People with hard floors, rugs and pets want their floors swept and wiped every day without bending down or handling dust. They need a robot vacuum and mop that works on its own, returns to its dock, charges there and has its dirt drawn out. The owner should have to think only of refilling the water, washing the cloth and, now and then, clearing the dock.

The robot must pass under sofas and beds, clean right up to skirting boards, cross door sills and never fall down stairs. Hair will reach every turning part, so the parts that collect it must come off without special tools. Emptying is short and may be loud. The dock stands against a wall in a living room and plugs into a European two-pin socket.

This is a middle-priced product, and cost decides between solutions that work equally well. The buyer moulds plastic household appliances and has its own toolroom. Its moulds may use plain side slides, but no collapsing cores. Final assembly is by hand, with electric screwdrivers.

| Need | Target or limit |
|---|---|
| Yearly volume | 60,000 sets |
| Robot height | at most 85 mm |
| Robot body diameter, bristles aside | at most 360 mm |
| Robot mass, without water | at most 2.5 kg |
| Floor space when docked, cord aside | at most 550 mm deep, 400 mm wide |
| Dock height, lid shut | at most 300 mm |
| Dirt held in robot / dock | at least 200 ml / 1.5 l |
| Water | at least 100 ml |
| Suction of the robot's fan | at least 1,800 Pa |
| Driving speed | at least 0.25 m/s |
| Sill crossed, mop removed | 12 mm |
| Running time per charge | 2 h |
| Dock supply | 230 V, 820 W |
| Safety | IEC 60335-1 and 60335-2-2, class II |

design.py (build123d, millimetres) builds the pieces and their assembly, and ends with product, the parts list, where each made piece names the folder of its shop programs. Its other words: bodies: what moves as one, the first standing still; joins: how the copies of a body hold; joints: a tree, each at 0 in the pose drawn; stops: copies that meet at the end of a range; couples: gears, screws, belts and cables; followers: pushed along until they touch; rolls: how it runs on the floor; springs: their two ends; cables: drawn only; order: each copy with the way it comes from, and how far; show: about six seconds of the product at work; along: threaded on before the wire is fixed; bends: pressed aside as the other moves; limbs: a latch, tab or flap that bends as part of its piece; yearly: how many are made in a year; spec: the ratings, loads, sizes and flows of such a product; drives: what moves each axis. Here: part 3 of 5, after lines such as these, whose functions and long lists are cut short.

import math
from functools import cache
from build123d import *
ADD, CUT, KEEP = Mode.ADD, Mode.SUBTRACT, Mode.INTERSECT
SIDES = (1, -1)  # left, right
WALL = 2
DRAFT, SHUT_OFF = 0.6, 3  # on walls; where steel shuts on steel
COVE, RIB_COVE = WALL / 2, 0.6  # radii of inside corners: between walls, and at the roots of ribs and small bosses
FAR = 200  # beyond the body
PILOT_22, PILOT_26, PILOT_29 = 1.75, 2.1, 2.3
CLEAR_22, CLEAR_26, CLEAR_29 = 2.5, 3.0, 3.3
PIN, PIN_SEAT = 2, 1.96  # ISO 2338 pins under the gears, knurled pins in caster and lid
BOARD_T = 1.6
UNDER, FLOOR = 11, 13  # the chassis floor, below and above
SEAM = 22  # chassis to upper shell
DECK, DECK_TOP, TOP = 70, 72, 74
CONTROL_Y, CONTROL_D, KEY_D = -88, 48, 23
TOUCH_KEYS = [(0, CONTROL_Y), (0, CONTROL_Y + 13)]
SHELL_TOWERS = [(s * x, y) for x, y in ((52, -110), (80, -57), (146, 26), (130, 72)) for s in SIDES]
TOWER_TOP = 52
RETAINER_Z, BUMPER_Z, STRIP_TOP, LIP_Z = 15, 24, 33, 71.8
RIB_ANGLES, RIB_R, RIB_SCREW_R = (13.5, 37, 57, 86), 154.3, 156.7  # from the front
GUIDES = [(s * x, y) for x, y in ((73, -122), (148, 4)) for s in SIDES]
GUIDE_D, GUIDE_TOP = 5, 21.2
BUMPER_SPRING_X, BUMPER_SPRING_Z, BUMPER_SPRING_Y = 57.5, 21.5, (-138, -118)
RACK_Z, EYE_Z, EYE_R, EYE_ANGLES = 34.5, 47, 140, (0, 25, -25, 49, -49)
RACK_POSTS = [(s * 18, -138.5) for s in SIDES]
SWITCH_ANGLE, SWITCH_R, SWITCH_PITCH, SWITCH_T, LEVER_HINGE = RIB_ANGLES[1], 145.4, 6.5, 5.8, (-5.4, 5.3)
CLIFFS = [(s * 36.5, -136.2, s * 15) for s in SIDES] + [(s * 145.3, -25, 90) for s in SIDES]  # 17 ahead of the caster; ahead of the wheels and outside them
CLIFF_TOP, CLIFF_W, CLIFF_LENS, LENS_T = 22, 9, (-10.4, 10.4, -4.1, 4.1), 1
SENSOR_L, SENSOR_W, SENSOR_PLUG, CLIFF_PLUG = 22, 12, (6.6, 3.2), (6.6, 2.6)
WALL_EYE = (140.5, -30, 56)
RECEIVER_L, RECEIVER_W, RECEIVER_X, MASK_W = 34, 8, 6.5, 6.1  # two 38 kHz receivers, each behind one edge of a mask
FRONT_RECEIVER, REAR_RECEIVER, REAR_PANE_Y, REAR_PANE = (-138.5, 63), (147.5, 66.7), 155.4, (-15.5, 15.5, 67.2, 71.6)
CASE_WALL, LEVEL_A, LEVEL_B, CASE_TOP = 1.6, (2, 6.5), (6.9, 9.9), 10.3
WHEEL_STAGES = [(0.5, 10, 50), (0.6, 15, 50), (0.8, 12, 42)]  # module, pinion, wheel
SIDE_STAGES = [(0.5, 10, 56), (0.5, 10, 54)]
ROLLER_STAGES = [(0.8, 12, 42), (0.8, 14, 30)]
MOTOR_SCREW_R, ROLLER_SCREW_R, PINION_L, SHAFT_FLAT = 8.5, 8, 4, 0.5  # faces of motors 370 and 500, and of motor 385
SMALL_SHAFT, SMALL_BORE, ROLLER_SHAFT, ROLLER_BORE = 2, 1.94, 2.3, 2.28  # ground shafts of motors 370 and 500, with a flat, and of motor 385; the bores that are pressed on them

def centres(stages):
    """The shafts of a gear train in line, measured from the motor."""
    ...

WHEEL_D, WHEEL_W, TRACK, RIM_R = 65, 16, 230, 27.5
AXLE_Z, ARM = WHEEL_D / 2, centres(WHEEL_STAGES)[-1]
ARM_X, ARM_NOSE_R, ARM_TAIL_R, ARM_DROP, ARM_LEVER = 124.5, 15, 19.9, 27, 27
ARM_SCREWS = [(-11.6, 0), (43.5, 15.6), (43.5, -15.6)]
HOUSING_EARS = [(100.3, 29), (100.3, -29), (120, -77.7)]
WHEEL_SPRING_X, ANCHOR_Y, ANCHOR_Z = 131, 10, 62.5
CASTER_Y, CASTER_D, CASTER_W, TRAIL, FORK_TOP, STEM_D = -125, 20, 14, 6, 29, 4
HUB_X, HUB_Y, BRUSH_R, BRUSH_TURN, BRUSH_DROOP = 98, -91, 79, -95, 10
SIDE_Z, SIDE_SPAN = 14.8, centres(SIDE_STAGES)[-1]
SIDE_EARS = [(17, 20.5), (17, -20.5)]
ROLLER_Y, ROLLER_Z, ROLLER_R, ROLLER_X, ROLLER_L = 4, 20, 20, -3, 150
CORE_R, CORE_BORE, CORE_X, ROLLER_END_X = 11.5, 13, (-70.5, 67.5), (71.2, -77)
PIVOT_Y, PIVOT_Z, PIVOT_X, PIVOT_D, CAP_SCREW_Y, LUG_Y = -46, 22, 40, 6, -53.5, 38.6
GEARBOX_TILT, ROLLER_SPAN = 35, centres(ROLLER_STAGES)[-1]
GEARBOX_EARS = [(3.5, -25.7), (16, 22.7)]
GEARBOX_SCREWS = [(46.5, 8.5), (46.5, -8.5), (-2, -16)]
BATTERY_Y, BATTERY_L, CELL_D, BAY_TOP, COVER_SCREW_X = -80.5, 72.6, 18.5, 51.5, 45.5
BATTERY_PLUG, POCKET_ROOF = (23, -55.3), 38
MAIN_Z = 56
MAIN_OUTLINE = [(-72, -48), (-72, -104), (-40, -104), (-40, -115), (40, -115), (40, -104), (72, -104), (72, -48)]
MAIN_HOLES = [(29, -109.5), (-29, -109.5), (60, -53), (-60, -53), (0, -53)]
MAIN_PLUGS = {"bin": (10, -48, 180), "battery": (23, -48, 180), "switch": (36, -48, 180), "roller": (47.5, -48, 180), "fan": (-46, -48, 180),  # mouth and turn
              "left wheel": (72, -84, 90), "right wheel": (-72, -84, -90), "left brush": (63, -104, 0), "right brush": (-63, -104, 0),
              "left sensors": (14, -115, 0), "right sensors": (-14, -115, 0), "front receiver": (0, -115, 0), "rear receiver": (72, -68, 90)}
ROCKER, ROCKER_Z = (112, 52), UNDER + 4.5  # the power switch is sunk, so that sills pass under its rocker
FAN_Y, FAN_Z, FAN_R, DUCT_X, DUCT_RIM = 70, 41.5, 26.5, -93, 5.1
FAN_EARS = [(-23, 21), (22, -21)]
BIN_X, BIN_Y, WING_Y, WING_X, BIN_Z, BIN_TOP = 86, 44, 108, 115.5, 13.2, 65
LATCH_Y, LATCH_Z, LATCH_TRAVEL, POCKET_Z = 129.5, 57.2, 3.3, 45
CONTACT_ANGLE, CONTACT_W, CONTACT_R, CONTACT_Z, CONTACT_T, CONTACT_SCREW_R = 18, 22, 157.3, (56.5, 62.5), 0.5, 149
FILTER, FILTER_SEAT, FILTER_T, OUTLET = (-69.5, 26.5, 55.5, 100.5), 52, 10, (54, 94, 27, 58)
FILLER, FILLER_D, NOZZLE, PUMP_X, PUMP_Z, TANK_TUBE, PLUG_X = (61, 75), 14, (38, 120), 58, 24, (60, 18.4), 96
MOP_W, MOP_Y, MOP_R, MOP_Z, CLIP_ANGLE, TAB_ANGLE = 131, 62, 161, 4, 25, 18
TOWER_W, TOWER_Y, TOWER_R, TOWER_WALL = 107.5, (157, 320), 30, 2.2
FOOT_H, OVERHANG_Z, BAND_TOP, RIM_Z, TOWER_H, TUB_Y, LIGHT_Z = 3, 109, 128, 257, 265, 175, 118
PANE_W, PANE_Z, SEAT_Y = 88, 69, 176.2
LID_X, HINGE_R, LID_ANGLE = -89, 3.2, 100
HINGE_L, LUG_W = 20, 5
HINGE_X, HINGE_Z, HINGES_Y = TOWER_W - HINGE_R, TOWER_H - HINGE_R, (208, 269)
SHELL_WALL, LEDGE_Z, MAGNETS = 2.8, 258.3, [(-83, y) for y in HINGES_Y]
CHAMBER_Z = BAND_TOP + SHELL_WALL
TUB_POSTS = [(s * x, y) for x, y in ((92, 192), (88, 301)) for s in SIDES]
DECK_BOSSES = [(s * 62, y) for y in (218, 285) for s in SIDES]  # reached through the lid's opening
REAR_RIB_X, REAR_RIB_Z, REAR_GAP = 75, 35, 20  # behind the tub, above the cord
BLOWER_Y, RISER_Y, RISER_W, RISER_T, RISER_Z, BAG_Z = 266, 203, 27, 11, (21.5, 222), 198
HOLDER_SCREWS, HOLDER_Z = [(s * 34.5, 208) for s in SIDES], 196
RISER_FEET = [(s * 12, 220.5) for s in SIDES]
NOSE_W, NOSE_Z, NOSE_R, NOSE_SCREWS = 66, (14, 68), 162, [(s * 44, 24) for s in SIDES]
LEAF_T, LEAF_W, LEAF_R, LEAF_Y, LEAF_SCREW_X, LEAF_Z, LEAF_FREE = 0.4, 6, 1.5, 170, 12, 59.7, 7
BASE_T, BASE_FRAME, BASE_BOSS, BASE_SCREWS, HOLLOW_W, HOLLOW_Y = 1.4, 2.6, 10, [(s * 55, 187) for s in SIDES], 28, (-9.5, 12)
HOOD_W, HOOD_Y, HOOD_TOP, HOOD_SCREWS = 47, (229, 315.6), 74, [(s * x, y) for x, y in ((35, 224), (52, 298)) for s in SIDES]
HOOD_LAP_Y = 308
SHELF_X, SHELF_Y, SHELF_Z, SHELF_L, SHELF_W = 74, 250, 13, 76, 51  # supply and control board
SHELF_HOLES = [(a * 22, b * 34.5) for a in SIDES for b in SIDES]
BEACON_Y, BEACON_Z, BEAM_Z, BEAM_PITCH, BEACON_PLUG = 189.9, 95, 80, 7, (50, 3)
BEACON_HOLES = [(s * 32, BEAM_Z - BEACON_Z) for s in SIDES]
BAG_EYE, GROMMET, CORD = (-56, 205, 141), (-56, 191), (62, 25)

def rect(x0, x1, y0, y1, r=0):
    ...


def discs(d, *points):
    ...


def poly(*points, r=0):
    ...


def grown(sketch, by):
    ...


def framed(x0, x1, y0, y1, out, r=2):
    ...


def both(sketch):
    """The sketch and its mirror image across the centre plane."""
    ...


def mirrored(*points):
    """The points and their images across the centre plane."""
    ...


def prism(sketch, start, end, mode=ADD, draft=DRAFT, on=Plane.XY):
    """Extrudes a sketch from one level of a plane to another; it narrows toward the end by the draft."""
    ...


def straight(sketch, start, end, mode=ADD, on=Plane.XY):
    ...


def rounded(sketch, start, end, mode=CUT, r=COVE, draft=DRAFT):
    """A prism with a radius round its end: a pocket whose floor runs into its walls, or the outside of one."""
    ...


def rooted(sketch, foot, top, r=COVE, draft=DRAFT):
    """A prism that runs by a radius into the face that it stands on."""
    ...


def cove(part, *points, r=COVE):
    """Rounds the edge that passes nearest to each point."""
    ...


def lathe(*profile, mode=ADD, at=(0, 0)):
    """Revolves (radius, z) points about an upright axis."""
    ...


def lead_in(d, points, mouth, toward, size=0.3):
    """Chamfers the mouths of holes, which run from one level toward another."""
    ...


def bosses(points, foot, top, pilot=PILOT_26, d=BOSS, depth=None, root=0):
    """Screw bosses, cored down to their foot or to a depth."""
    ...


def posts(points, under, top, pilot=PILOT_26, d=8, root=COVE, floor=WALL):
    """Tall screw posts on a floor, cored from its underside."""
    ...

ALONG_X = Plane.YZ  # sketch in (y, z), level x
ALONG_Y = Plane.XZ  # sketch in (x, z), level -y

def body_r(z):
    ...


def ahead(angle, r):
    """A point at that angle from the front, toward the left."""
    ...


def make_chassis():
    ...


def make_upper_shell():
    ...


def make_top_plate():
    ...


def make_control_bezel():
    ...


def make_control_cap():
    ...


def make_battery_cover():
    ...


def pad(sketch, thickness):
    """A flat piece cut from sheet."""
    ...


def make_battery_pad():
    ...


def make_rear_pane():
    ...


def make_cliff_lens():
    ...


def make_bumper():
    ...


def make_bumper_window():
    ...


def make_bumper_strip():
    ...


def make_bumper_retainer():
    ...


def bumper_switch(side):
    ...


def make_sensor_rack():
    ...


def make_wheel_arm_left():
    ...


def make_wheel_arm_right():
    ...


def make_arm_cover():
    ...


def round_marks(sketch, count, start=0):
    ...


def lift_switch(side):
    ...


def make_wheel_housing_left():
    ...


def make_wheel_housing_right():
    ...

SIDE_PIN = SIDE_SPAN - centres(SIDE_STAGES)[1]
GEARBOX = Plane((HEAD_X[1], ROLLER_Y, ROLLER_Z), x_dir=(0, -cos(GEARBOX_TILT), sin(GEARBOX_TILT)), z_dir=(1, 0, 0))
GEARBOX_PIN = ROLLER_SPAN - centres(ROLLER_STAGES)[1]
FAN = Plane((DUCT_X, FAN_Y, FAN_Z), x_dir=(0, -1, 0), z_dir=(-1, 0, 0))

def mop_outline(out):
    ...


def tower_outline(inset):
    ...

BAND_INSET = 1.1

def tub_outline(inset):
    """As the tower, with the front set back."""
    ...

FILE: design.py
def tub_front_core():
    with BuildPart() as p:
        straight(rect(-PANE_W - 0.2, PANE_W + 0.2, PANE_Z - 0.2, OVERHANG_Z + 1) + rect(-NOSE_W - 0.2, NOSE_W + 0.2, NOSE_Z[0] - 0.2, PANE_Z), -120, -SEAT_Y, on=ALONG_Y)
        openings = rect(-60, 60, BEAM_Z - 9, 102, 3) + rect(-RISER_W, RISER_W, RISER_Z[0] + 1.4, 45.6, 3) + discs(5, (35, 52), (-35, 52))
        straight(openings, -SEAT_Y, -SEAT_Y - 3, on=ALONG_Y)
        straight(discs(PILOT_26, *NOSE_SCREWS), -SEAT_Y, -SEAT_Y - 7.5, on=ALONG_Y)
    return p.part


def tub_rear_core():
    with BuildPart() as p:
        rear = TOWER_Y[1]
        slots = Sketch() + [rect(x, x + 36, 18 + k * 5, 20.5 + k * 5, 1.2) for k in range(10) for x in (-38, 2)]
        straight(slots + (discs(10, CORD) & rect(-FAR, FAR, CORD[1] - 4.5, CORD[1] + 4.5)), 4.4 - rear, -rear - 5, on=ALONG_Y)
        straight(rect(-45, 70, 10, 75), -rear - 5, -rear - 60, on=ALONG_Y)
    return p.part


def shelf_bosses():
    return [(s * SHELF_X + u, SHELF_Y + v) for s in SIDES for u, v in SHELF_HOLES]


@cache
def make_tower_tub():
    floor = FOOT_H + TOWER_WALL
    with BuildPart() as p:
        prism(tub_outline(0), OVERHANG_Z, FOOT_H, draft=0.5)
        prism(both(rect(REAR_RIB_X - 1.2, REAR_RIB_X + 1.2, TOWER_Y[1] - 10, TOWER_Y[1] + REAR_GAP)), OVERHANG_Z, REAR_RIB_Z, draft=0.5)  # hold the exhaust slots off the wall
        cove(p, *mirrored(*[(REAR_RIB_X + s * 0.9, TOWER_Y[1] - 1.5, 72) for s in SIDES]), r=RIB_COVE)
        rounded(tub_outline(TOWER_WALL), OVERHANG_Z, floor, draft=0.5)
        rooted(discs(13.4, *TUB_POSTS), floor, OVERHANG_Z - 10)
        rounded(discs(9.8, *TUB_POSTS), FOOT_H, OVERHANG_Z - 12)
        bosses(TUB_POSTS, OVERHANG_Z - 10, OVERHANG_Z, PILOT_29, 7, root=RIB_COVE)
        bosses(shelf_bosses(), floor, SHELF_Z, root=RIB_COVE)
        bosses(RISER_FEET, floor, RISER_Z[0], depth=14, root=RIB_COVE)
        bosses(HOOD_SCREWS, floor, SHELF_Z, root=RIB_COVE)
        rooted(discs(10.6, *BASE_SCREWS), floor, BASE_BOSS + WALL)
        prism(discs(6.6, *BASE_SCREWS), FOOT_H, BASE_BOSS, CUT)
        straight(discs(CLEAR_26, *BASE_SCREWS), BASE_BOSS, BASE_BOSS + WALL, CUT)
        rooted(discs(40, (0, BLOWER_Y)) - discs(36, (0, BLOWER_Y)), floor, 15)  # seat of the blower's foot
        prism(Sketch() + [rect(x - 2.9, x + 2.9, TUB_Y + 2, SEAT_Y + 9) for x, _ in NOSE_SCREWS], floor, NOSE_SCREWS[0][1] + 3)
        cove(p, *[(x + s * 2.8, TUB_Y + 3, 15) for x, _ in NOSE_SCREWS for s in SIDES], r=RIB_COVE)
        prism(both(rect(HOOD_W + 0.2, HOOD_W + 2.2, HOOD_LAP_Y, TOWER_Y[1] - 2.8)), floor, HOOD_TOP, draft=0.5)  # lap the hood's walls
        cove(p, *mirrored((HOOD_W + 0.2, HOOD_Y[1], 40), (HOOD_W + 2.2, HOOD_Y[1], 40)), r=0.5)
        add([tub_front_core(), tub_rear_core()], mode=CUT)
    return p.part


@cache
def make_base_plate():
    """A frame round the mop. The wheels drop into its hollows, which square the robot and hold it against the contacts; its middle is open for the roller."""
    tongue, front, rear = TRACK / 2 - HOLLOW_W / 2 - 5, -26, TUB_Y + 8
    with BuildPart() as p:
        outline = poly(*[(s * x, y) for s in SIDES for x, y in ((134, front), (149, 35), (149, 140), (100, rear))[::s]], r=8)
        straight(outline, 0, BASE_FRAME)
        straight(rect(-62.5, 62.5, TUB_Y + 1, rear + 18, 4), 0, FOOT_H)  # bears on the tub
        straight(rect(-FAR, FAR, -FAR, MOP_Y + 8) - both(rect(137, FAR, 20, FAR)), BASE_T, BASE_FRAME, CUT)
        straight(poly((front, 0.5), (front + 9, BASE_T), (front, BASE_T)), -FAR, FAR, CUT, ALONG_X)
        straight(mop_outline(5) + rect(-tongue, tongue, -FAR, MOP_Y) + both(rect((TRACK - HOLLOW_W) / 2, (TRACK + HOLLOW_W) / 2, *HOLLOW_Y, 2)), 0, BASE_FRAME, CUT)
        prism(both(rect(146.4, 148, 42, 134)), BASE_FRAME, 7)
        bosses(BASE_SCREWS, FOOT_H, BASE_BOSS)
    return p.part


@cache
def make_motor_hood():
    """Leads the blower's air and its brushes' dust to the exhaust filter, away from the boards."""
    floor, (front, rear) = FOOT_H + TOWER_WALL, HOOD_Y
    with BuildPart() as p:
        prism(rect(-HOOD_W, HOOD_W, front, 400, 6), floor, HOOD_TOP, draft=0.5)
        straight(poly((rear - COVE, floor), (rear, floor + COVE), (rear, HOOD_TOP), (400, HOOD_TOP), (400, floor)), -FAR, FAR, CUT, ALONG_X)  # open to the tub's wall, and clear of its root
        necks = [rect(x - 2.5, x + 2.5, y, front + 1) if y < front else rect(x, math.copysign(HOOD_W - 1, x), y - 2.5, y + 2.5) for x, y in HOOD_SCREWS]
        prism(discs(9.8, *HOOD_SCREWS) + necks, floor, SHELF_Z + WALL)
        rounded(rect(WALL - HOOD_W, HOOD_W - WALL, front + WALL, 400, 4), floor, HOOD_TOP - WALL, draft=0.5)
        prism(discs(6.6, *HOOD_SCREWS), floor, SHELF_Z, CUT)
        lead_in(6.6, HOOD_SCREWS, floor, SHELF_Z, 0.5)
        straight(both(poly((HOOD_W - 0.5, floor), (HOOD_W + 0.5, floor), (HOOD_W + 0.5, floor + 1))), 1 - HOOD_LAP_Y, -400, CUT, ALONG_Y)  # clear of the roots of the tub's ribs
        straight(discs(CLEAR_26, *HOOD_SCREWS) + discs(64, (0, BLOWER_Y)), floor, HOOD_TOP, CUT)
    return p.part


@cache
def make_hood_gasket():
    return pad(discs(68) - discs(57), 4)


def light_core():
    with BuildPart() as p:
        straight(discs(3, (0, LIGHT_Z)), -100, -TOWER_Y[0] - 4, on=ALONG_Y)
    return p.part


@cache
def make_tower_band():
    floor = OVERHANG_Z + WALL
    with BuildPart() as p:
        prism(tower_outline(BAND_INSET), BAND_TOP, OVERHANG_Z, draft=0.5)
        chamfer(p.faces().sort_by(Axis.Z)[-1].edges(), 0.5)
        rounded(tower_outline(BAND_INSET + TOWER_WALL), BAND_TOP, floor, draft=0.5)
        bosses(DECK_BOSSES, floor, BAND_TOP, PILOT_29, 7, 15, COVE)
        straight(both(rect(102.6, 103.8, 205, 285)) + rect(-60, 60, SEAT_Y + 1.2, SEAT_Y + 2.4), OVERHANG_Z, OVERHANG_Z - 2.5)  # locate it in the tub
        cradle = BLOWER_D + 5.4  # grips the blower's rubber cap
        rooted(discs(cradle + 3.6, (0, BLOWER_Y)), floor, BLOWER_Z[3] + 1, 0.8)
        prism(rect(-13, 13, BLOWER_Y, 400) & tower_outline(BAND_INSET + 1), floor, BLOWER_Z[3] + 1)
        prism(discs(cradle, (0, BLOWER_Y)), OVERHANG_Z, BLOWER_Z[3] + 1, CUT)
        lead_in(cradle, [(0, BLOWER_Y)], OVERHANG_Z, BAND_TOP, 0.8)
        straight(rect(-80, 80, SEAT_Y + 2.9, 208, 8) + rect(-50, 50, 200, RISER_Y + RISER_T + 0.6, 3) + discs(CLEAR_29, *TUB_POSTS), OVERHANG_Z, floor, CUT)
        add(light_core(), mode=CUT)
    return p.part

@cache
def make_tower_shell():
    floor = CHAMBER_Z
    with BuildPart() as p:
        prism(tower_outline(0), RIM_Z, BAND_TOP, draft=0.5)
        chamfer(p.faces().sort_by(Axis.Z)[-1].edges(), 0.4)
        rounded(tower_outline(SHELL_WALL), RIM_Z, floor, r=SHELL_WALL / 2, draft=0.5)
        ribs = both(rect(71.2, 72.8, 0, 400) + rect(35.5, 37.1, BLOWER_Y - 36, BLOWER_Y + 36)) + [rect(-FAR, FAR, y - 0.8, y + 0.8) for y in (180, BLOWER_Y - 36.3, BLOWER_Y + 36.3)]
        prism(ribs & tower_outline(2), floor, floor + 6)  # stiffen the floor, carry the bag and frame the filter
        straight(tower_outline(3.5) - tower_outline(4.8), BAND_TOP, BAND_TOP - 2)  # spigot in the band
        bosses([BAG_EYE[:2]], floor, BAG_EYE[2], PILOT_22, 5, root=RIB_COVE)
        posts(HOLDER_SCREWS, BAND_TOP, HOLDER_Z, d=10, floor=SHELL_WALL)
        grille = Sketch() + [rect(k * 6 - 2, k * 6 + 2, BLOWER_Y - reach, BLOWER_Y + reach, 1.5) for k in range(-3, 4) for reach in [(18, 17, 14, 8)[abs(k)]]]
        riser = framed(-RISER_W, RISER_W, RISER_Y - RISER_T, RISER_Y + RISER_T, 0.3, 0.5)
        straight(grille + riser + discs(CLEAR_29, *DECK_BOSSES) + discs(7, GROMMET), BAND_TOP, floor, CUT)
    return p.part


LID_UNDER = TOWER_H - WALL
LID_SEAL = (-74, 92, 168, 309)  # the line on which the lid presses its gasket
LID_BEAD_W, LID_BEAD_H = 0.8, 1.8  # narrow, so that the magnets keep it in the foam


def hinge_core(k):
    with BuildPart() as p:
        y, way = HINGES_Y[k], SIDES[k]
        straight(discs(PIN + 0.1, (HINGE_X, HINGE_Z)), -y - way * 13.5, -y + way * 120, on=ALONG_Y)
    return p.part


def lug_core(k):
    with BuildPart() as p:
        y, way = HINGES_Y[k], SIDES[k]
        straight(discs(PIN_SEAT, (HINGE_X, HINGE_Z)), -y - way * (LUG_W + 2), -y + way * 120, on=ALONG_Y)
    return p.part


@cache
def make_tower_rim():
    seat, ledge = LID_UNDER - 0.3, LEDGE_Z - WALL
    with BuildPart() as p:
        prism(tower_outline(0), RIM_Z, TOWER_H, draft=1)
        straight(tower_outline(SHELL_WALL + 0.15), RIM_Z, RIM_Z - 3)
        straight(poly((-98, TOWER_H), (-76, seat), (HINGE_X - 3.7, seat), (HINGE_X - 3.6, LEDGE_Z), (FAR, LEDGE_Z), (FAR, TOWER_H)), -100, -400, CUT, ALONG_Y)
        scoop = lambda drop: [(-110, 266.2 - drop), (LID_X, LEDGE_Z - drop), (FAR, LEDGE_Z - drop)]
        with BuildPart(mode=CUT):  # finger scoop and the gasket's ledge
            straight(poly(*scoop(0), (FAR, 280), (-110, 280)), -100, -400, on=ALONG_Y)
            prism(tower_outline(2.4) & rect(-FAR, HINGE_X - 5.6, 0, 400), TOWER_H, RIM_Z, KEEP)
        with BuildPart(mode=CUT):
            straight(poly(*scoop(WALL), (FAR, 240), (-110, 240)), -100, -400, on=ALONG_Y)
            prism(tower_outline(SHELL_WALL + 1.8), RIM_Z - 3, TOWER_H, KEEP)
        straight(framed(*LID_SEAL, -4, 16), ledge, LEDGE_Z, CUT)
        for y in HINGES_Y:  # hinge lugs; the outer corner stops the lid
            with BuildPart():
                straight(discs(2 * HINGE_R, (HINGE_X, HINGE_Z)) + poly((HINGE_X - HINGE_R, LEDGE_Z), (TOWER_W - 0.02, LEDGE_Z), (TOWER_W - 0.1, TOWER_H), (HINGE_X, TOWER_H), (HINGE_X - HINGE_R, HINGE_Z)), -y - LUG_W - 1, -y + LUG_W + 1, on=ALONG_Y)
                prism(rect(90, TOWER_W, y - LUG_W, y + LUG_W), LEDGE_Z, TOWER_H, KEEP)
        straight(discs(9, *MAGNETS), ledge - 1, LEDGE_Z + 1.5)
        straight(discs(6.05, *MAGNETS), LEDGE_Z + 1.5, LEDGE_Z - 1.5, CUT)
        add([lug_core(k) for k in range(2)], mode=CUT)
    return p.part


@cache
def make_tower_lid():
    with BuildPart() as p:
        quarter = rect(HINGE_X, FAR, HINGE_Z, 300)
        edge = (discs(2 * HINGE_R, (HINGE_X, HINGE_Z)) - discs(2 * (HINGE_R - WALL), (HINGE_X, HINGE_Z))) & quarter
        straight(rect(LID_X, HINGE_X, LID_UNDER, TOWER_H) + edge, -TOWER_Y[0], -TOWER_Y[1], on=ALONG_Y)
        straight(rect(LID_X, TOWER_W + 0.1, TOWER_Y[0] + 0.1, TOWER_Y[1] - 0.1, TOWER_R), RIM_Z, TOWER_H, KEEP)
        for y in HINGES_Y:
            straight(discs(2 * HINGE_R, (HINGE_X, HINGE_Z)), -y - HINGE_L / 2, -y + HINGE_L / 2, on=ALONG_Y)
            straight(rect(HINGE_X - 3.65, FAR, y - LUG_W - 0.3, y + LUG_W + 0.3), RIM_Z, TOWER_H, CUT)
        line = framed(*LID_SEAL, 0, 20)
        straight(grown(line, LID_BEAD_W / 2) - grown(line, -LID_BEAD_W / 2), LID_UNDER, LID_UNDER - LID_BEAD_H)
        straight(discs(8.4, *MAGNETS) - discs(6.05, *MAGNETS), LID_UNDER, LID_UNDER - 2.5)
        half = 0.76  # of a rib, at its edge
        with BuildSketch(mode=Mode.PRIVATE) as cells:
            add(framed(*LID_SEAL, -7.6, 12.4))
            add([rect(x - half, x + half, 0, 400) for x in range(-43, 62, 26)] + [rect(-FAR, FAR, y - half, y + half) for y in range(200, 279, 26)], mode=CUT)
            fillet(cells.vertices(), 1.2)
        rooted(framed(*LID_SEAL, -6, 14), LID_UNDER, LID_UNDER - 10, 0.8, 0.5)  # ribs against 20 kPa of suction
        rounded(cells.sketch, LID_UNDER - 10, LID_UNDER - 0.8, r=0.8, draft=0.5)  # the lid is thicker between them
        add([hinge_core(k) for k in range(2)], mode=CUT)
    return p.part


@cache
def make_lid_gasket():
    return pad(framed(*LID_SEAL, 3, 23) - framed(*LID_SEAL, -4, 16), 4)


@cache
def make_tower_window():
    with BuildPart() as p:
        straight(rect(-PANE_W, PANE_W, PANE_Z, OVERHANG_Z - 0.2), 0, 1.6)
        straight(rect(-40, 40, PANE_Z + 0.5, 105) + both(rect(41.5, 81, 71.5, 105, 1)), 1.6, 2.4)
    return p.part


@cache
def make_light_pipe():
    with BuildPart() as p:
        lathe((0, 0), (1.3, 0), (1.47, 0.3), (1.47, 2.6), (2.4, 2.6), (2.4, 3.8), (1.65, 3.8), (1.4, 28), (0, 28))
    return p.part


@cache
def make_dock_nose():
    """Drawn on its seat at the tub, +z toward the robot."""
    hollow = lambda r: straight(discs(2 * r, (0, SEAT_Y)), 0, -90, CUT, ALONG_Y)
    with BuildPart() as p:
        prism(rect(-NOSE_W, NOSE_W, *NOSE_Z, 6), 0, 30)
        hollow(NOSE_R)
        with BuildPart(mode=CUT) as room:
            prism(framed(-NOSE_W, NOSE_W, *NOSE_Z, -WALL, 4), 0, 30)
            hollow(NOSE_R + WALL)
            fillet(room.faces().filter_by(GeomType.CYLINDER).edges(), COVE)
        leaves = [(s * LEAF_SCREW_X, LEAF_Z) for s in SIDES]
        with BuildPart():
            prism(discs(9.6, *NOSE_SCREWS), 24, 0)
            prism(discs(5, *leaves), 16, SEAT_Y - LEAF_Y)
            hollow(NOSE_R + 1)
        prism(discs(5.9, *NOSE_SCREWS), 30, WALL, CUT)
        straight(discs(CLEAR_26, *NOSE_SCREWS), 0, WALL, CUT)
        straight(discs(PILOT_22, *leaves), SEAT_Y - LEAF_Y, 13.8, CUT)
        straight(framed(*LIP, 0.6, 8) + both(rect(41, 54, LEAF_Z - 3.8, LEAF_Z + 3.8, 1)), 30, 10, CUT)
    return p.part


# The strip's middle, as the docked robot presses it with 1.1 N. Free, its root is bent further and its tip stands 4.3 proud.
LEAF_WIRE_X = LEAF_SCREW_X - 5
LEAF_PATH = [(LEAF_WIRE_X - 3, LEAF_Y + LEAF_T / 2), (17, LEAF_Y + LEAF_T / 2), (45, 165), (45, 150.5), (51, 150.5), (51, 161)]


@cache
def make_dock_contact():
    with BuildPart() as p:
        with BuildSketch():
            with BuildLine():
                FilletPolyline(*LEAF_PATH, radius=LEAF_R + LEAF_T / 2)
            trace(line_width=LEAF_T)
        extrude(amount=LEAF_W / 2, both=True)
        straight(discs(CLEAR_22, (LEAF_SCREW_X, 0)) + discs(1.2, (LEAF_WIRE_X, 0)), 1 - LEAF_Y, -1 - LEAF_Y, CUT, ALONG_Y)
    return p.part


SPOUT, SPOUT_Y = (1 - RISER_W, RISER_W - 1, RISER_Z[0] + 2, 45), 166
LIP, LIP_Y, LIP_T, LIP_SQUEEZE = (-36, 36, 19.5, 49), 153, 1, 0.45


def flare(inset, mode):
    root = framed(*SPOUT, 0.5 - inset, 5 - inset)
    straight(root, -SPOUT_Y - 6, -SPOUT_Y, mode)
    loft([Pos(0, 0, -SPOUT_Y) * root, Pos(0, 0, -LIP_Y) * framed(*LIP, -inset, 7.5 - inset)], mode=mode)


def trim_to_robot():
    """The lip's edge follows the robot's back."""
    low, high = LIP[2] - 25, LIP[3] + 25
    revolve(poly((0, low), (body_r(low) - LIP_SQUEEZE, low), (body_r(high) - LIP_SQUEEZE, high), (0, high)), Axis.Y, mode=CUT)


@cache
def make_inlet_seal():
    """A thin flared lip, stretched over the spout. The robot's back spreads it, and the suction presses it on. +z is toward the robot; levels are -y."""
    with BuildPart() as p:
        flare(0, ADD)
        flare(LIP_T, CUT)
        trim_to_robot()
    return p.part


def riser_half(way):
    section = (-RISER_W, RISER_W, *RISER_Z)
    prism(framed(*section, 0, 5), 0, way * RISER_T)
    rounded(framed(*section, -WALL, 3), 0, way * (RISER_T - WALL), r=0.8)
    return section


@cache
def make_riser_front():
    with BuildPart() as p:
        section, board = riser_half(1), RISER_Y - BEACON_Y - BOARD_T
        straight(framed(*section, -1.05, 3.95) - framed(*section, -WALL, 3), 0, -1.5)  # tongue of the weld
        prism(framed(*SPOUT, 0, 4.5), RISER_T, RISER_Y - SPOUT_Y, draft=0.5)
        for end in (RISER_T - WALL, RISER_Y - SPOUT_Y):
            prism(framed(*SPOUT, -WALL - 0.1, 2.4), RISER_Y - SPOUT_Y - 10, end, CUT, -0.5)
        prism(both(rect(RISER_W - 1, BEACON_HOLES[0][0] - 2, BEAM_Z - 0.8, BEAM_Z + 0.8)), 0, RISER_T)
        bosses([(x, BEAM_Z) for x, _ in BEACON_HOLES], 0, board, depth=9)
    return p.part


@cache
def make_beacon_baffle():
    """A chamber and a slit for each beam: the side beams are cut off 2 degrees past the centre line, and the middle one spreads 3.5 to each side."""
    depth, (x, _) = 13, BEACON_HOLES[0]
    with BuildPart() as p:
        straight(rect(-x - 4, x + 4, -4.5, 4.5, 2) - discs(CLEAR_26, (x, 0), (-x, 0)), 0, CASE_WALL)
        prism(rect(-19, 19, -8, 8, 2), 0, depth)
        prism(rect(-2.5, 2.5, -6.4, 6.4, 0.6) + both(rect(3.9, 17.4, -6.4, 6.4, 0.6)), 0, depth - 1.5, CUT)
        straight(rect(-0.75, 0.75, -5.5, 5.5) + both(rect(BEAM_PITCH - 0.4, 16.5, -5.5, 5.5)), depth - 1.5, depth, CUT)
    return p.part


@cache
def make_riser_back():
    with BuildPart() as p:
        straight(framed(*riser_half(-1), -1, 4), 0, -1.5, CUT)
        straight(discs(34, (0, BAG_Z)), -RISER_T, 0, CUT)
        reach = RISER_FEET[0][1] - RISER_Y
        prism(Sketch() + [rect(x - 5, x + 5, RISER_Z[0], RISER_Z[0] + 2.4) for x, _ in RISER_FEET], -RISER_T + 1, -reach - 3.5, draft=0.5)
        for x, _ in RISER_FEET:
            straight(discs(CLEAR_26, (x, -reach)) + poly((x - 1.5, -reach), (x + 1.5, -reach), (x + 1.6, -reach - 5), (x - 1.6, -reach - 5)), 0, -40, CUT, ALONG_Y)
    return p.part


COLLAR_W, COLLAR_Z, COLLAR_T, COLLAR_GAP = 35, (163, 241), 2.4, 1.45
RAIL, HOLDER_HOOKS = WALL + COLLAR_GAP + COLLAR_T + 0.1, (176, 220)


def holder_hooks():
    return both(Sketch() + [rect(COLLAR_W - 3.4, COLLAR_W + 1.5, z - 10, z + 10) for z in HOLDER_HOOKS])


@cache
def make_bag_holder():
    """Drawn on the riser's back, +z toward the bag."""
    with BuildPart() as p:
        low = COLLAR_Z[0] - WALL
        (x, y), ear = HOLDER_SCREWS[0], (HOLDER_Z, HOLDER_Z + 2.4)
        reach = y - RISER_Y - RISER_T
        straight(rect(-COLLAR_W - 2.3, COLLAR_W + 2.3, low, 234, 1) + rect(-x - 4.5, x + 4.5, ear[0] - 3, ear[1] + 3, 1), 0, WALL)
        prism(both(rect(x - 4.5, x + 4.5, *ear)), 0, reach - 3.5, draft=0.5)  # ears beside the riser, screwed down from above
        straight(both(discs(CLEAR_26, (x, reach)) + poly((x - 1.5, reach), (x + 1.5, reach), (x + 1.6, reach - 5), (x - 1.6, reach - 5))), 0, -300, CUT, ALONG_Y)
        for u in (-24, 22.4):  # runners with a lead-in guide the collar over its gasket
            straight(poly((COLLAR_Z[0], WALL), (233, WALL), (222, WALL + COLLAR_GAP - 0.1), (COLLAR_Z[0], WALL + COLLAR_GAP - 0.1)), u, u + 1.6, on=ALONG_X)
        prism(discs(33.9, (0, BAG_Z)), 0, -WALL, draft=6)  # a cone, which finds its hole
        prism(discs(30, (0, BAG_Z)), WALL, -WALL, CUT)
        prism(both(rect(COLLAR_W + 0.3, COLLAR_W + 2.3, low + 1, 233)) + rect(-COLLAR_W + 2, COLLAR_W - 2, low, COLLAR_Z[0]), WALL, RAIL + 1.6)
        for z in HOLDER_HOOKS:  # hooks over their windows
            straight(both(rect(COLLAR_W - 4, COLLAR_W + 0.3, z - 10.5, z + 10.5)), 0, WALL, CUT)
        straight(holder_hooks(), RAIL, RAIL + 1.6)
    return p.part


@cache
def make_collar_gasket():
    return pad(discs(36.2) - discs(30), 2)


@cache
def make_riser_gasket():
    section = (-RISER_W, RISER_W, -RISER_T, RISER_T)
    return pad(framed(*section, 2.1, 2) - framed(*section, -0.7, 0.5), 4)


@cache
def make_chamber_filter():
    return pad(rect(-35, 35, -35, 35, 5), 6)


@cache
def make_exhaust_filter():
    return pad(rect(-45, 45, 0, 67, 1), 10)


BLOWER_Z, BLOWER_D, BLOWER_GASKET_Z = (12, 24, 84, 117), 92, BAND_TOP - 2.85


@cache
def make_blower_foot():
    with BuildPart() as p:
        floor = FOOT_H + TOWER_WALL
        lathe((7, floor), (17, floor), (18.1, floor + 1.1), (18.1, BLOWER_Z[1] - 3), (11.6, BLOWER_Z[1] - 3), (11.6, BLOWER_Z[0]), (7, BLOWER_Z[0]))
        straight(discs(26) - discs(14), floor, floor + 2.5, CUT)
    return p.part


@cache
def make_blower_seal():
    with BuildPart() as p:
        r, top = BLOWER_D / 2, BLOWER_Z[3]
        lathe((r - 0.3, top - 10), (r + 2.5, top - 10), (r + 2.5, top + 3), (31, top + 3), (31, BLOWER_GASKET_Z), (25, BLOWER_GASKET_Z), (25, top), (r - 0.3, top))
    return p.part


@cache
def make_blower_gasket():
    return pad(discs(64) - discs(49), 4)


# ---------------------------------------------------------------- circuit boards

BEACON_L, BEACON_H = 100, (-24, 28)


@cache
def make_main_board():
    pegs = [(x, y - 4.6) for x, y, _ in map(MAIN_PLUGS.get, ("battery", "switch"))]  # of two Micro-Fit 3.0 sockets
    return pad(poly(*MAIN_OUTLINE) - discs(2.7, *MAIN_HOLES) - discs(3, *pegs), BOARD_T)


@cache
def make_sensor_board():
    return pad(rect(-SENSOR_L / 2, SENSOR_L / 2, -SENSOR_W / 2, SENSOR_W / 2) - discs(2.4), BOARD_T)


@cache
def make_cliff_board():
    return pad(rect(-SENSOR_L / 2, SENSOR_L / 2, -CLIFF_W / 2, CLIFF_W / 2) - discs(2.4), BOARD_T)


@cache
def make_receiver_board():
    return pad(rect(-RECEIVER_L / 2, RECEIVER_L / 2, -RECEIVER_W / 2, RECEIVER_W / 2) - discs(2.4), BOARD_T)


@cache
def make_tower_board():
    return pad(rect(-SHELF_W / 2, SHELF_W / 2, -SHELF_L / 2, SHELF_L / 2) - discs(2.7, *SHELF_HOLES), BOARD_T)


@cache
def make_beacon_board():
    return pad(rect(-BEACON_L / 2, BEACON_L / 2, *BEACON_H) - discs(2.7, *BEACON_HOLES), BOARD_T)


# ---------------------------------------------------------------- springs

def coil(outer, wire, length):
    with BuildPart() as p:
        straight(discs(outer) - discs(outer - 2 * wire), 0, length)
    return p.part


WHEEL_SPRING_ENDS = ((-ARM + 2, AXLE_Z + ARM_LEVER), (ANCHOR_Y + 0.1, ANCHOR_Z))
SPRINGS = {"wheel": (5.5, 0.6, round(math.dist(*WHEEL_SPRING_ENDS), 1)), "bumper": (6.2, 0.45, BUMPER_SPRING_Y[1] - BUMPER_SPRING_Y[0]),
           "latch": (11, 0.7, LATCH_Z - WALL - POCKET_Z), "touch": (7, 0.45, DECK_TOP - MAIN_Z - BOARD_T)}  # outside, wire, fitted length


@cache
def make_wheel_spring():
    return coil(*SPRINGS["wheel"])


@cache
def make_bumper_spring():
    return coil(*SPRINGS["bumper"])


@cache
def make_latch_spring():
    return coil(*SPRINGS["latch"])


@cache
def make_touch_spring():
    return coil(*SPRINGS["touch"])


# ---------------------------------------------------------------- bought parts

def turned(*profile):
    with BuildPart() as p:
        lathe(*profile)
    return p.part


def screw(d, length, head, high, point=0.8, washer=0):
    """Pan head with a cross recess; the shank points to -z."""
    with BuildPart() as p:
        rim = [(washer / 2, 0), (washer / 2, 0.7), (head / 2, 0.7)] if washer else [(head / 2, 0)]
        lathe((0, -length), (d * (0.5 - point / 2), -length), (d / 2, point * d - length), (d / 2, 0), *rim, (head / 2, high * 0.55), (head / 3, high), (0, high))
        straight(rect(-d / 2, d / 2, -0.25, 0.25) + rect(-0.25, 0.25, -d / 2, d / 2), high, high * 0.4, CUT)
    return p.part


def motor(d, length, boss, shaft, screw_r=MOTOR_SCREW_R):
    """The can lies at -z, with two M2.5 holes in its face."""
    with BuildPart() as p:
        r = d / 2
        lathe((shaft / 2 + 0.03, 1.5), (boss / 2, 1.5), (boss / 2, 0), (r - 0.6, 0), (r, -0.6), (r, 2.5 - length), (r - 0.4, 2.5 - length), (r - 0.4, -length), (shaft / 2 + 0.03, -length))
        straight(discs(2.5, (0, screw_r), (0, -screw_r)), 0, -3.5, CUT)
        straight(both(rect(r - 3, r - 2.5, -1, 1)), -length, -length - 2.5)
    return p.part


def rod(d, low, high):
    return turned((0, low), (d / 2 - 0.2, low), (d / 2, low + 0.2), (d / 2, high - 0.2), (d / 2 - 0.2, high), (0, high))


def ring(bore, outer, length):
    return turned((bore / 2, 0), (outer / 2, 0), (outer / 2, length), (bore / 2, length))


WHEEL_MOTOR_L, SIDE_MOTOR_L, ROLLER_MOTOR_L = 30.8, 19.5, 37.8


def make_wheel_motor():
    with BuildPart() as p:
        add(motor(24.4, WHEEL_MOTOR_L, 6.4, SMALL_SHAFT))
        straight(discs(23) - discs(3), -WHEEL_MOTOR_L - 0.8, -WHEEL_MOTOR_L - 2)  # board of the Hall sensor
        straight(rect(-2, 2, 7.5, 10), -WHEEL_MOTOR_L - 2, -WHEEL_MOTOR_L - 5)
    return p.part


def flatted_shaft(back, flat_from):
    with BuildPart() as p:
        add(rod(SMALL_SHAFT, back, 9))
        straight(rect(SHAFT_FLAT, 2, -2, 2), flat_from, 9, CUT)
    return p.part


def make_wheel_motor_shaft():
    with BuildPart() as p:
        add(flatted_shaft(-WHEEL_MOTOR_L - 5.5, LEVEL_A[0]))
        straight(discs(13), -WHEEL_MOTOR_L - 2.6, -WHEEL_MOTOR_L - 5)  # magnet disc
    return p.part


def make_e_clip():
    return pad(discs(7) - discs(3.2) - poly((0, -1.3), (4, -1.7), (4, 1.7), (0, 1.3)), 0.6)


def make_switch():
    with BuildPart() as p:
        straight(rect(-6.4, 6.4, -1.5, 5, 0.4) - discs(2, (SWITCH_PITCH / 2, 0), (-SWITCH_PITCH / 2, 0)), 0, SWITCH_T)
        straight(discs(1.7, LEVER_HINGE), 0, SWITCH_T)
        straight(discs(0.7, LEVER_HINGE), 0, SWITCH_T, CUT)
        straight(discs(1.8, LEVER_HINGE), 1.2, SWITCH_T - 1.2, CUT)
        straight(Sketch() + [rect(x - 0.25, x + 0.25, -5, -1.5) for x in (-5.08, 0, 5.08)], 2.3, 3.5)
    return p.part


def make_switch_lever():
    with BuildPart() as p:
        straight(Pos(*LEVER_HINGE) * Rot(0, 0, 12.5) * (discs(1.2) + rect(0, 10.8, -0.15, 0.15)), 1.3, SWITCH_T - 1.3)
        straight(discs(0.6, LEVER_HINGE), 0.1, SWITCH_T - 0.1)
    return p.part


def make_power_switch():
    with BuildPart() as p:
        straight(rect(-10.5, 10.5, -7.5, 7.5, 0.6), 0, 1.5)
        straight(rect(-9.55, 9.55, -6.45, 6.45), 0, -12.5)
        straight(both(poly((9.5, -WALL - 0.05), (10.05, -WALL - 0.05), (9.5, -8))), -3.5, 3.5, on=ALONG_Y)  # snap wings
        straight(rect(-0.4, 0.4, -2.4, 2.4) + rect(6.6, 7.4, -2.4, 2.4), -12.5, -19.5)
        straight(rect(-7.6, 7.6, -5.1, 5.1), 1.5, -5, CUT)
        straight(discs(2.06, (0, 0.4)), -5.8, 5.8, CUT, ALONG_Y)
    return p.part


def make_power_rocker():
    with BuildPart() as p:
        straight(poly((-7, -2), (-7, 1.5), (0, 2.3), (6.4, 4.2), (7.2, 0.6)), -5, 5, on=ALONG_Y)
        straight(discs(2, (0, 0.4)), -5.7, 5.7, on=ALONG_Y)
    return p.part


def make_battery():
    with BuildPart() as p:
        straight(rect(-CELL_D, CELL_D, -CELL_D, CELL_D, CELL_D / 2), -BATTERY_L / 2, BATTERY_L / 2, on=ALONG_X)
        fillet(p.faces().filter_by(Axis.X).edges(), 1)  # the shrink sleeve turns over the ends
    return p.part


def make_battery_plug():
    """The socket with its snap ears, and the battery's plug in it."""
    with BuildPart() as p:
        straight(rect(-5.4, 5.4, -3.45, 3.45), -9, 7)
        straight(rect(-7, 7, -2, 2), WALL, WALL + 1)
        straight(both(poly((5.3, -0.05), (5.95, -0.05), (5.3, -4))), -1.5, 1.5, on=ALONG_Y)
        straight(rect(-4.9, 4.9, -2.4, 2.4), -9, -15)
    return p.part


FAN_FACE, FAN_T = WALL + 2.9, 22


def make_fan():
    with BuildPart() as p:
        straight(discs(2 * FAN_R) + rect(0, FAN_R, 0, FAN_R, 2), FAN_FACE, FAN_FACE + FAN_T)
        straight(rect(8, FAN_R, 12, FAN_R, 2), FAN_FACE, FAN_FACE + FAN_T + 8)  # outlet, turned toward the vents
        for u, v in FAN_EARS:
            straight(discs(6.4, (u, v)) + poly((u - 3, v), (u + 3, v), (0, 0)), WALL + 8, WALL + 10)
        straight(discs(CLEAR_26, *FAN_EARS), 0, 40, CUT)
        straight(discs(2 * FAN_R - 3) + rect(0, FAN_R - 1.5, 0, FAN_R - 1.5, 1), FAN_FACE + 2.5, FAN_FACE + FAN_T - 6, CUT)
        straight(rect(13, FAN_R - 1.5, 13.5, FAN_R - 1.5, 1), FAN_FACE + 2.5, 60, CUT)
        straight(discs(27), FAN_FACE, FAN_FACE + 3, CUT)
        straight(discs(3.04), FAN_FACE, FAN_FACE + FAN_T - 1, CUT)
    return p.part


def impeller(r, low, high, blades):
    straight(discs(2 * r), high, high - math.copysign(1.2, high - low))
    straight(round_marks(Pos(0.75 * r, 0) * Rot(0, 0, 50) * rect(-0.3 * r, 0.27 * r, -0.4, 0.4), blades), high, low)


def make_fan_impeller():
    with BuildPart() as p:
        impeller(FAN_R - 3.5, FAN_FACE + 3.2, FAN_FACE + FAN_T - 6.3, 9)
        straight(discs(18), FAN_FACE + 9, FAN_FACE + FAN_T - 6.3)  # rotor bell
        straight(discs(3), FAN_FACE + 9, FAN_FACE + FAN_T - 1.1)
    return p.part


def make_blower():
    foot, body, shell, top = BLOWER_Z
    with BuildPart() as p:
        r = BLOWER_D / 2
        lathe((0, foot), (12, foot), (12, body), (27, body), (30, body + 3), (30, shell), (r, shell), (r, top), (17, top), (17, top - 1), (r - 1, top - 1), (r - 1, shell + 2),
              (28.5, shell + 2), (28.5, shell - 10), (17.5, shell - 10), (17.5, body + 3), (4.03, body + 3), (4.03, foot + 2), (0, foot + 2))
        straight(round_marks(rect(10, 32, -7, 7), 4), body + 4, body + 18, CUT)  # outlets
    return p.part


def make_blower_rotor():
    foot, body, shell, top = BLOWER_Z
    with BuildPart() as p:
        lathe((0, foot + 2.1), (4, foot + 2.1), (4, body + 6), (10, body + 6), (10, body + 20), (16, body + 20), (16, shell - 12), (4, shell - 12), (4, shell + 20), (0, shell + 20))
        impeller(BLOWER_D / 2 - 4, top - 3, shell + 18, 9)
    return p.part


def make_filter():
    """34 pleats, with 280 cm2 of medium."""
    x0, x1, y0, y1 = FILTER
    top, low, middle, faces = FILTER_SEAT + 1.2, FILTER_SEAT - FILTER_T, (y0 + y1) / 2, 68
    with BuildPart() as p:
        straight(framed(*FILTER, 2, 1), FILTER_SEAT, top)
        straight(framed(*FILTER, 0.04, 1), FILTER_SEAT, low)
        straight(framed(*FILTER, -1.5, 1), top, low, CUT)
        folds = [(x0 + 1 + k * (x1 - x0 - 2) / faces, low + 9.7 * (k % 2)) for k in range(faces + 1)]
        straight(poly(*folds, *[(x, z + 1.4) for x, z in folds[::-1]]), -y0 - 1, 1 - y1, on=ALONG_Y)
        straight(rect(x0, x1, FILTER_SEAT, top) + rect((x0 + x1) / 2 - 12, (x0 + x1) / 2 + 12, FILTER_SEAT, top + 8, 2), -middle - 0.8, 0.8 - middle, on=ALONG_Y)  # pull tab
    return p.part


PUMP_PORTS = (PUMP_Z + 5, PUMP_Z + 11)


def make_pump():
    with BuildPart() as p:
        y = NOZZLE[1]
        straight(rect(y - 6, y + 6, PUMP_Z, PUMP_Z + 15, 2), PUMP_X, PUMP_X + 14, on=ALONG_X)
        straight(rect(y - 5, y + 5, PUMP_Z, PUMP_Z + 12, 3), PUMP_X + 14, PUMP_X + 30, on=ALONG_X)
        ports = [(y, z) for z in PUMP_PORTS]
        straight(discs(2.3, *ports), PUMP_X, PUMP_X - 4.5, on=ALONG_X)
        straight(discs(1.3, *ports), PUMP_X + 6, PUMP_X - 5, CUT, ALONG_X)
        straight(rect(y - 2, y + 2, PUMP_PORTS[0] - 1, PUMP_PORTS[1] + 1), PUMP_X + 4, PUMP_X + 7, CUT, ALONG_X)
    return p.part


def tube(*points):
    with BuildPart() as p:
        with BuildLine() as way:
            FilletPolyline(*points, radius=5)
        with BuildSketch(Plane(points[0], z_dir=Vector(points[1]) - Vector(points[0]))):
            Circle(2)
            Circle(1, mode=CUT)
        sweep(path=way.line)
    return p.part


def make_tank_tube():
    (x, z), y, back = TANK_TUBE, NOZZLE[1], PUMP_X - 10.5
    return tube((PUMP_X - 0.3, y, PUMP_PORTS[0]), (back, y, PUMP_PORTS[0]), (back, y, z), (x, y, z), (x, WING_Y - 8, z))


def make_drip_tube():
    return tube((PUMP_X - 0.3, NOZZLE[1], PUMP_PORTS[1]), (*NOZZLE, PUMP_PORTS[1]), (*NOZZLE, BIN_Z + WALL + 0.9))


def make_pin_plug():
    with BuildPart() as p:
        straight(rect(-6.3, 6.3, WING_Y - 5, WING_Y - 0.6), SEAM, SEAM + 4)
        straight(rect(-7.5, 7.5, WING_Y - 5, WING_Y - 2.6), SEAM, SEAM + 4)
        straight(discs(1.2, *[(k * 2.5 - 3.75, SEAM + 2) for k in range(4)]), 1 - WING_Y, -WING_Y, on=ALONG_Y)
    return p.part


def make_pad_plug():
    with BuildPart() as p:
        straight(rect(-6, 6, WING_Y, WING_Y + 5), SEAM, SEAM + 4)
        straight(rect(-7.5, 7.5, WING_Y + 2.1, WING_Y + 5), SEAM, SEAM + 4)
    return p.part


def make_power_supply():
    with BuildPart() as p:
        straight(rect(-SHELF_W / 2, SHELF_W / 2, -SHELF_L / 2, SHELF_L / 2) - discs(3.2, *SHELF_HOLES), 0, BOARD_T)
        straight(rect(-12, 12, -8, 14, 2), BOARD_T, 22)
        straight(discs(13, (-10, 23)) + discs(8, (10, -19), (-2, -19)), BOARD_T, 20)
        straight(rect(-6, 6, 31, 37) + rect(-6, 6, -37, -31), BOARD_T, 11)
    return p.part


def make_dust_bag():
    """Slack, as it passes the lid's opening; in the air stream it swells to the chamber's walls."""
    with BuildPart() as p:
        y = RISER_Y + RISER_T + WALL + COLLAR_GAP
        straight(rect(-COLLAR_W, COLLAR_W, *COLLAR_Z, 2), -y, -y - COLLAR_T, on=ALONG_Y)
        straight(poly((y, COLLAR_Z[0]), (y + 1.2, COLLAR_Z[0]), (y, COLLAR_Z[0] + 4)), -FAR, FAR, CUT, ALONG_X)  # its edge is crimped to a lead-in
        straight(discs(42, (0, BAG_Z)), -y - 1, -y - 7, on=ALONG_Y)
        straight(rect(-67, 67, y + 6, 302, 22), CHAMBER_Z + 6.1, 250)
        straight(rect(-66, 66, y + 7, 301, 21), CHAMBER_Z + 7.1, 249, CUT)
        straight(discs(30, (0, BAG_Z)), -y, -y - 8, CUT, ALONG_Y)
    return p.part


def make_strain_relief():
    with BuildPart() as p:
        straight(discs(10) & rect(-9, 9, -4.5, 4.5), 0, -8.4)
        straight(discs(13) & rect(-9, 9, -5.7, 5.7), 0, 5.6)
        straight(both(poly((4.8, -TOWER_WALL - 0.15), (5.5, -TOWER_WALL - 0.15), (4.8, -7))), -1.2, 1.2, on=ALONG_Y)  # barbs
        straight(discs(5), -9, 6, CUT)
    return p.part


def make_grommet():
    return turned((0.8, 1.5), (5, 1.5), (5, 0), (3.8, 0), (3.8, -SHELL_WALL - 0.5), (3, -SHELL_WALL - 2), (0.8, -SHELL_WALL - 2))


def make_lead_seal():
    with BuildPart() as p:
        lathe((0, 0.6), (3.4, 0.6), (3.4, 0), (2.75, 0), (2.75, -WALL - 0.3), (2.2, -WALL - 1.5), (0, -WALL - 1.5))
        straight(discs(1.2, (0, 1), (0, -1)), 1, -4, CUT)
    return p.part


PLUG_R = 18


def make_mains_plug():
    with BuildPart() as p:
        lathe((0, 0), (PLUG_R, 0), (PLUG_R, 4), (11, 14), (9, 32), (5, 36), (4, 50), (0, 50))
        straight(discs(4.8, (0, 9.5), (0, -9.5)), 0, -19)
    return p.part


# ---------------------------------------------------------------- where the copies stand

HOME, FLIP = Pos(0, 0, 0), Rot(180, 0, 0)
FRONT, BACK = Location(ALONG_Y), Location(Plane((0, 0, 0), x_dir=(-1, 0, 0), z_dir=(0, 1, 0)))  # +z to -y, +z to +y
ARMS = [Location(Plane((s * ARM_X, -ARM, AXLE_Z), x_dir=(0, 1, 0), z_dir=(s, 0, 0))) for s in SIDES]
SIDE_UNITS = [Pos(s * HUB_X, HUB_Y, SIDE_Z) * Rot(0, 0, 90 + s * 90) for s in SIDES]
BRUSH_TURNS = [BRUSH_TURN, -180 - BRUSH_TURN]
BRUSHES = [Pos(s * HUB_X, HUB_Y) * Rot(0, 0, a) for s, a in zip(SIDES, BRUSH_TURNS)]
GEARS, BLOWS = Location(GEARBOX), Location(FAN)
ROLLER = Pos(0, ROLLER_Y, ROLLER_Z)
ROLLER_ENDS = [Location(Plane((x, ROLLER_Y, ROLLER_Z), x_dir=(0, 0, 1), z_dir=(-s, 0, 0))) for x, s in zip(ROLLER_END_X, SIDES)]
CASTER = Pos(0, CASTER_Y) * Rot(0, 0, 180)
SWITCHES = [*map(lift_switch, SIDES), *map(bumper_switch, SIDES)]
EYES = [*[Rot(0, 0, a) * Pos(0, -EYE_R, EYE_Z) for a in EYE_ANGLES], Pos(-WALL_EYE[0], *WALL_EYE[1:]) * Rot(0, 0, -90), Pos(*BAG_EYE) * Rot(0, 0, 180)]
RECEIVERS = [Pos(0, *FRONT_RECEIVER) * FLIP, Pos(0, *REAR_RECEIVER)]
CLIFF_PLACES = [Pos(x, y) * Rot(0, 0, turn) for x, y, turn in CLIFFS]
BIN_FRONT = Pos(0, BIN_Y, SEAM) * Rot(-DRAFT, 0, 0) * Pos(0, 0, -SEAM) * FRONT
CONTACTS = [Rot(0, 0, -s * CONTACT_ANGLE) for s in SIDES]
BAFFLE = Pos(0, BEACON_Y, BEAM_Z) * FRONT
COVER_TOP = CASE_TOP + CASE_WALL
ROCKER_AT = Pos(*ROCKER, ROCKER_Z) * FLIP


def in_mesh(stages, shafts, output):
    """Places along a gear train, from motor to output, turned so that tooth meets gap."""
    turns = [output]
    for _, small, large in stages[::-1]:
        turns.insert(0, (180 / large - turns[0]) * large / small)
    return [Pos(x, 0) * Rot(0, 0, a) for x, a in zip(shafts, turns)]

WHEEL_TRAINS = [[arm * p for p in in_mesh(WHEEL_STAGES, centres(WHEEL_STAGES), 4)] for arm in ARMS]
SIDE_TRAINS = [[unit * p for p in in_mesh(SIDE_STAGES, (SIDE_SPAN, SIDE_PIN, 0), a - 90 - s * 90)] for unit, a, s in zip(SIDE_UNITS, BRUSH_TURNS, SIDES)]
ROLLER_TRAIN = [GEARS * p for p in in_mesh(ROLLER_STAGES, (ROLLER_SPAN, GEARBOX_PIN, 0), GEARBOX_TILT)]
CLUSTERS = [*[t[k] for t in WHEEL_TRAINS for k in (1, 2)], *[t[1] for t in SIDE_TRAINS], ROLLER_TRAIN[1]]
SIDE_MOTORS = [unit * Pos(SIDE_SPAN, 0, COVER_TOP) * FLIP for unit in SIDE_UNITS]
MOTORS = [*ARMS, *SIDE_MOTORS, GEARS * Pos(ROLLER_SPAN, 0)]


def spots(points, z, frame=HOME, turn=HOME):
    return [frame * Pos(x, y, z) * turn for x, y in points]


def between(start, end):
    return Location(Plane(start, z_dir=Vector(end) - Vector(start)))


SCREWS = {  # for each size: what it holds, and where
    "Screw 2.9x9.5": {
        "upper shell": spots(SHELL_TOWERS, TOWER_TOP - WALL, turn=FLIP),
        "band": spots(TUB_POSTS, OVERHANG_Z + WALL),
        "tower shell": spots(DECK_BOSSES, CHAMBER_Z)},
    "Screw 2.6x10": {
        **{f"side unit {k}": spots(SIDE_EARS, COVER_TOP, unit) for k, unit in enumerate(SIDE_UNITS, 1)},
        "rack ends": spots([(s * HOUSING_EARS[2][0], HOUSING_EARS[2][1]) for s in SIDES], RACK_Z + WALL),
        "beacon": spots([(x, 0) for x, _ in BEACON_HOLES], CASE_WALL, BAFFLE)},
    "Screw 2.6x8": {
        "main board": spots(MAIN_HOLES, MAIN_Z + BOARD_T),
        "housings": spots([(s * x, y) for x, y in HOUSING_EARS[:2] for s in SIDES], AXLE_Z + WALL),
        "rack": spots(RACK_POSTS, RACK_Z + WALL),
        "pivot caps": spots([(s * (PIVOT_X + 3.7), CAP_SCREW_Y) for s in SIDES], PIVOT_Z + PIVOT_D / 2 + 0.2 + WALL),
        "gearbox": spots(GEARBOX_EARS, CASE_WALL, GEARS),
        "fan": spots(FAN_EARS, WALL + 10, BLOWS),
        "battery cover": spots([(s * COVER_SCREW_X, BATTERY_Y) for s in SIDES], UNDER, turn=FLIP),
        **{f"brush {k}": [brush * Pos(0, 0, 4.5) * FLIP] for k, brush in enumerate(BRUSHES, 1)},
        "shelf": spots(shelf_bosses(), SHELF_Z + BOARD_T),
        "hood": spots(HOOD_SCREWS, SHELF_Z + WALL),
        "base plate": spots(BASE_SCREWS, BASE_BOSS + WALL),
        "bag holder": spots(HOLDER_SCREWS, HOLDER_Z + 2.4),
        "riser": spots(RISER_FEET, RISER_Z[0] + 2.4),
        "nose": spots(NOSE_SCREWS, WALL - SEAT_Y, FRONT)},
    "Screw 2.2x6.5": {
        **{f"arm cover {k}": spots(ARM_SCREWS, COVER_TOP, arm) for k, arm in enumerate(ARMS, 1)},
        "gearbox cover": spots(GEARBOX_SCREWS, COVER_TOP, GEARS),
        "retainer": spots([ahead(s * a, RIB_SCREW_R) for a in RIB_ANGLES for s in SIDES], BUMPER_Z - 1.6, turn=FLIP),
        "eyes": [eye * Pos(0, 0, BOARD_T) for eye in EYES[:6]],
        "bag eye": [EYES[6] * Pos(0, 0, BOARD_T)],
        "front receiver": [RECEIVERS[0] * Pos(0, 0, BOARD_T)],
        "cliffs": [place * Pos(0, 0, CLIFF_TOP + BOARD_T) for place in CLIFF_PLACES],
        "contacts": [place * Pos(0, CONTACT_SCREW_R, CONTACT_Z[1] + CONTACT_T) for place in CONTACTS],
        "leaves": spots([(s * LEAF_SCREW_X, LEAF_Z) for s in SIDES], LEAF_Y + LEAF_T, BACK)},
    "Flange screw": {"guides": spots(GUIDES, GUIDE_TOP), "latch": [Pos(0, LATCH_Y, LATCH_Z)]},
    "Motor screw": {f"motor {k}": spots([(0, s * r) for s in SIDES], CASE_WALL, place)  # with thread locker
                    for k, (place, r) in enumerate(zip(MOTORS, [*4 * [MOTOR_SCREW_R], ROLLER_SCREW_R]), 1)},
}


def screw_places(size):
    return [place for places in SCREWS[size].values() for place in places]


def screws(*uses):
    """The names of the screws for those uses."""
    return [f"{size}-{k}" for size, groups in SCREWS.items() for k, use in enumerate([u for u, places in groups.items() for _ in places], 1) if use in uses]


def at(piece, *places):
    return [place * piece for place in places]


if __name__ == "__main__":
    assembly = Compound(children=[
        HOME * make_chassis(),  # Chassis-1
        HOME * make_upper_shell(),  # Upper shell-1
        Pos(0, 0, DECK_TOP) * make_top_plate(),  # Top plate-1
        Pos(0, CONTROL_Y, DECK_TOP) * make_control_bezel(),  # Control bezel-1
        Pos(0, CONTROL_Y, DECK_TOP) * make_control_cap(),  # Control cap-1
        *at(make_touch_spring(), *spots(TOUCH_KEYS, MAIN_Z + BOARD_T)),  # Touch spring
        Pos(0, 0, MAIN_Z) * make_main_board(),  # Main board-1
        Pos(0, BATTERY_Y, BAY_TOP - CELL_D) * make_battery(),  # Battery-1
        Pos(*BATTERY_PLUG, POCKET_ROOF) * make_battery_plug(),  # Battery plug-1
        Pos(0, BATTERY_Y, UNDER) * make_battery_cover(),  # Battery cover-1
        Pos(0, BATTERY_Y, FLOOR) * make_battery_pad(),  # Battery pad-1
        ROCKER_AT * make_power_switch(),  # Power switch-1
        ROCKER_AT * make_power_rocker(),  # Power rocker-1
        HOME * make_sensor_rack(),  # Sensor rack-1
        *at(make_sensor_board(), *EYES),  # Sensor board
        *at(make_cliff_board(), *[place * Pos(0, 0, CLIFF_TOP + BOARD_T) * FLIP for place in CLIFF_PLACES]),  # Cliff board
        *at(make_receiver_board(), *RECEIVERS),  # Receiver board
        Pos(0, REAR_PANE_Y) * BACK * make_rear_pane(),  # Rear pane-1
        *at(make_cliff_lens(), *[place * Pos(0, 0, UNDER) for place in CLIFF_PLACES]),  # Cliff lens
        *at(make_switch(), *SWITCHES),  # Microswitch
        *at(make_switch_lever(), *SWITCHES),  # Microswitch lever
        HOME * make_bumper(),  # Bumper-1
        HOME * make_bumper_window(),  # Bumper window-1
        HOME * make_bumper_strip(),  # Bumper strip-1
        HOME * make_bumper_retainer(),  # Bumper retainer-1
        *at(make_bumper_spring(), *[Pos(s * BUMPER_SPRING_X, BUMPER_SPRING_Y[0], BUMPER_SPRING_Z) * BACK for s in SIDES]),  # Bumper spring
        HOME * make_wheel_housing_left(),  # Wheel housing left-1
        HOME * make_wheel_housing_right(),  # Wheel housing right-1
        ARMS[0] * make_wheel_arm_left(),  # Wheel arm left-1
        ARMS[1] * make_wheel_arm_right(),  # Wheel arm right-1
        *at(make_arm_cover(), *ARMS),  # Arm cover
        *at(make_wheel_motor(), ARMS[0], ARMS[1] * Rot(0, 0, 180)),  # Wheel motor
        *at(make_wheel_motor_shaft(), *[t[0] for t in WHEEL_TRAINS]),  # Wheel motor shaft
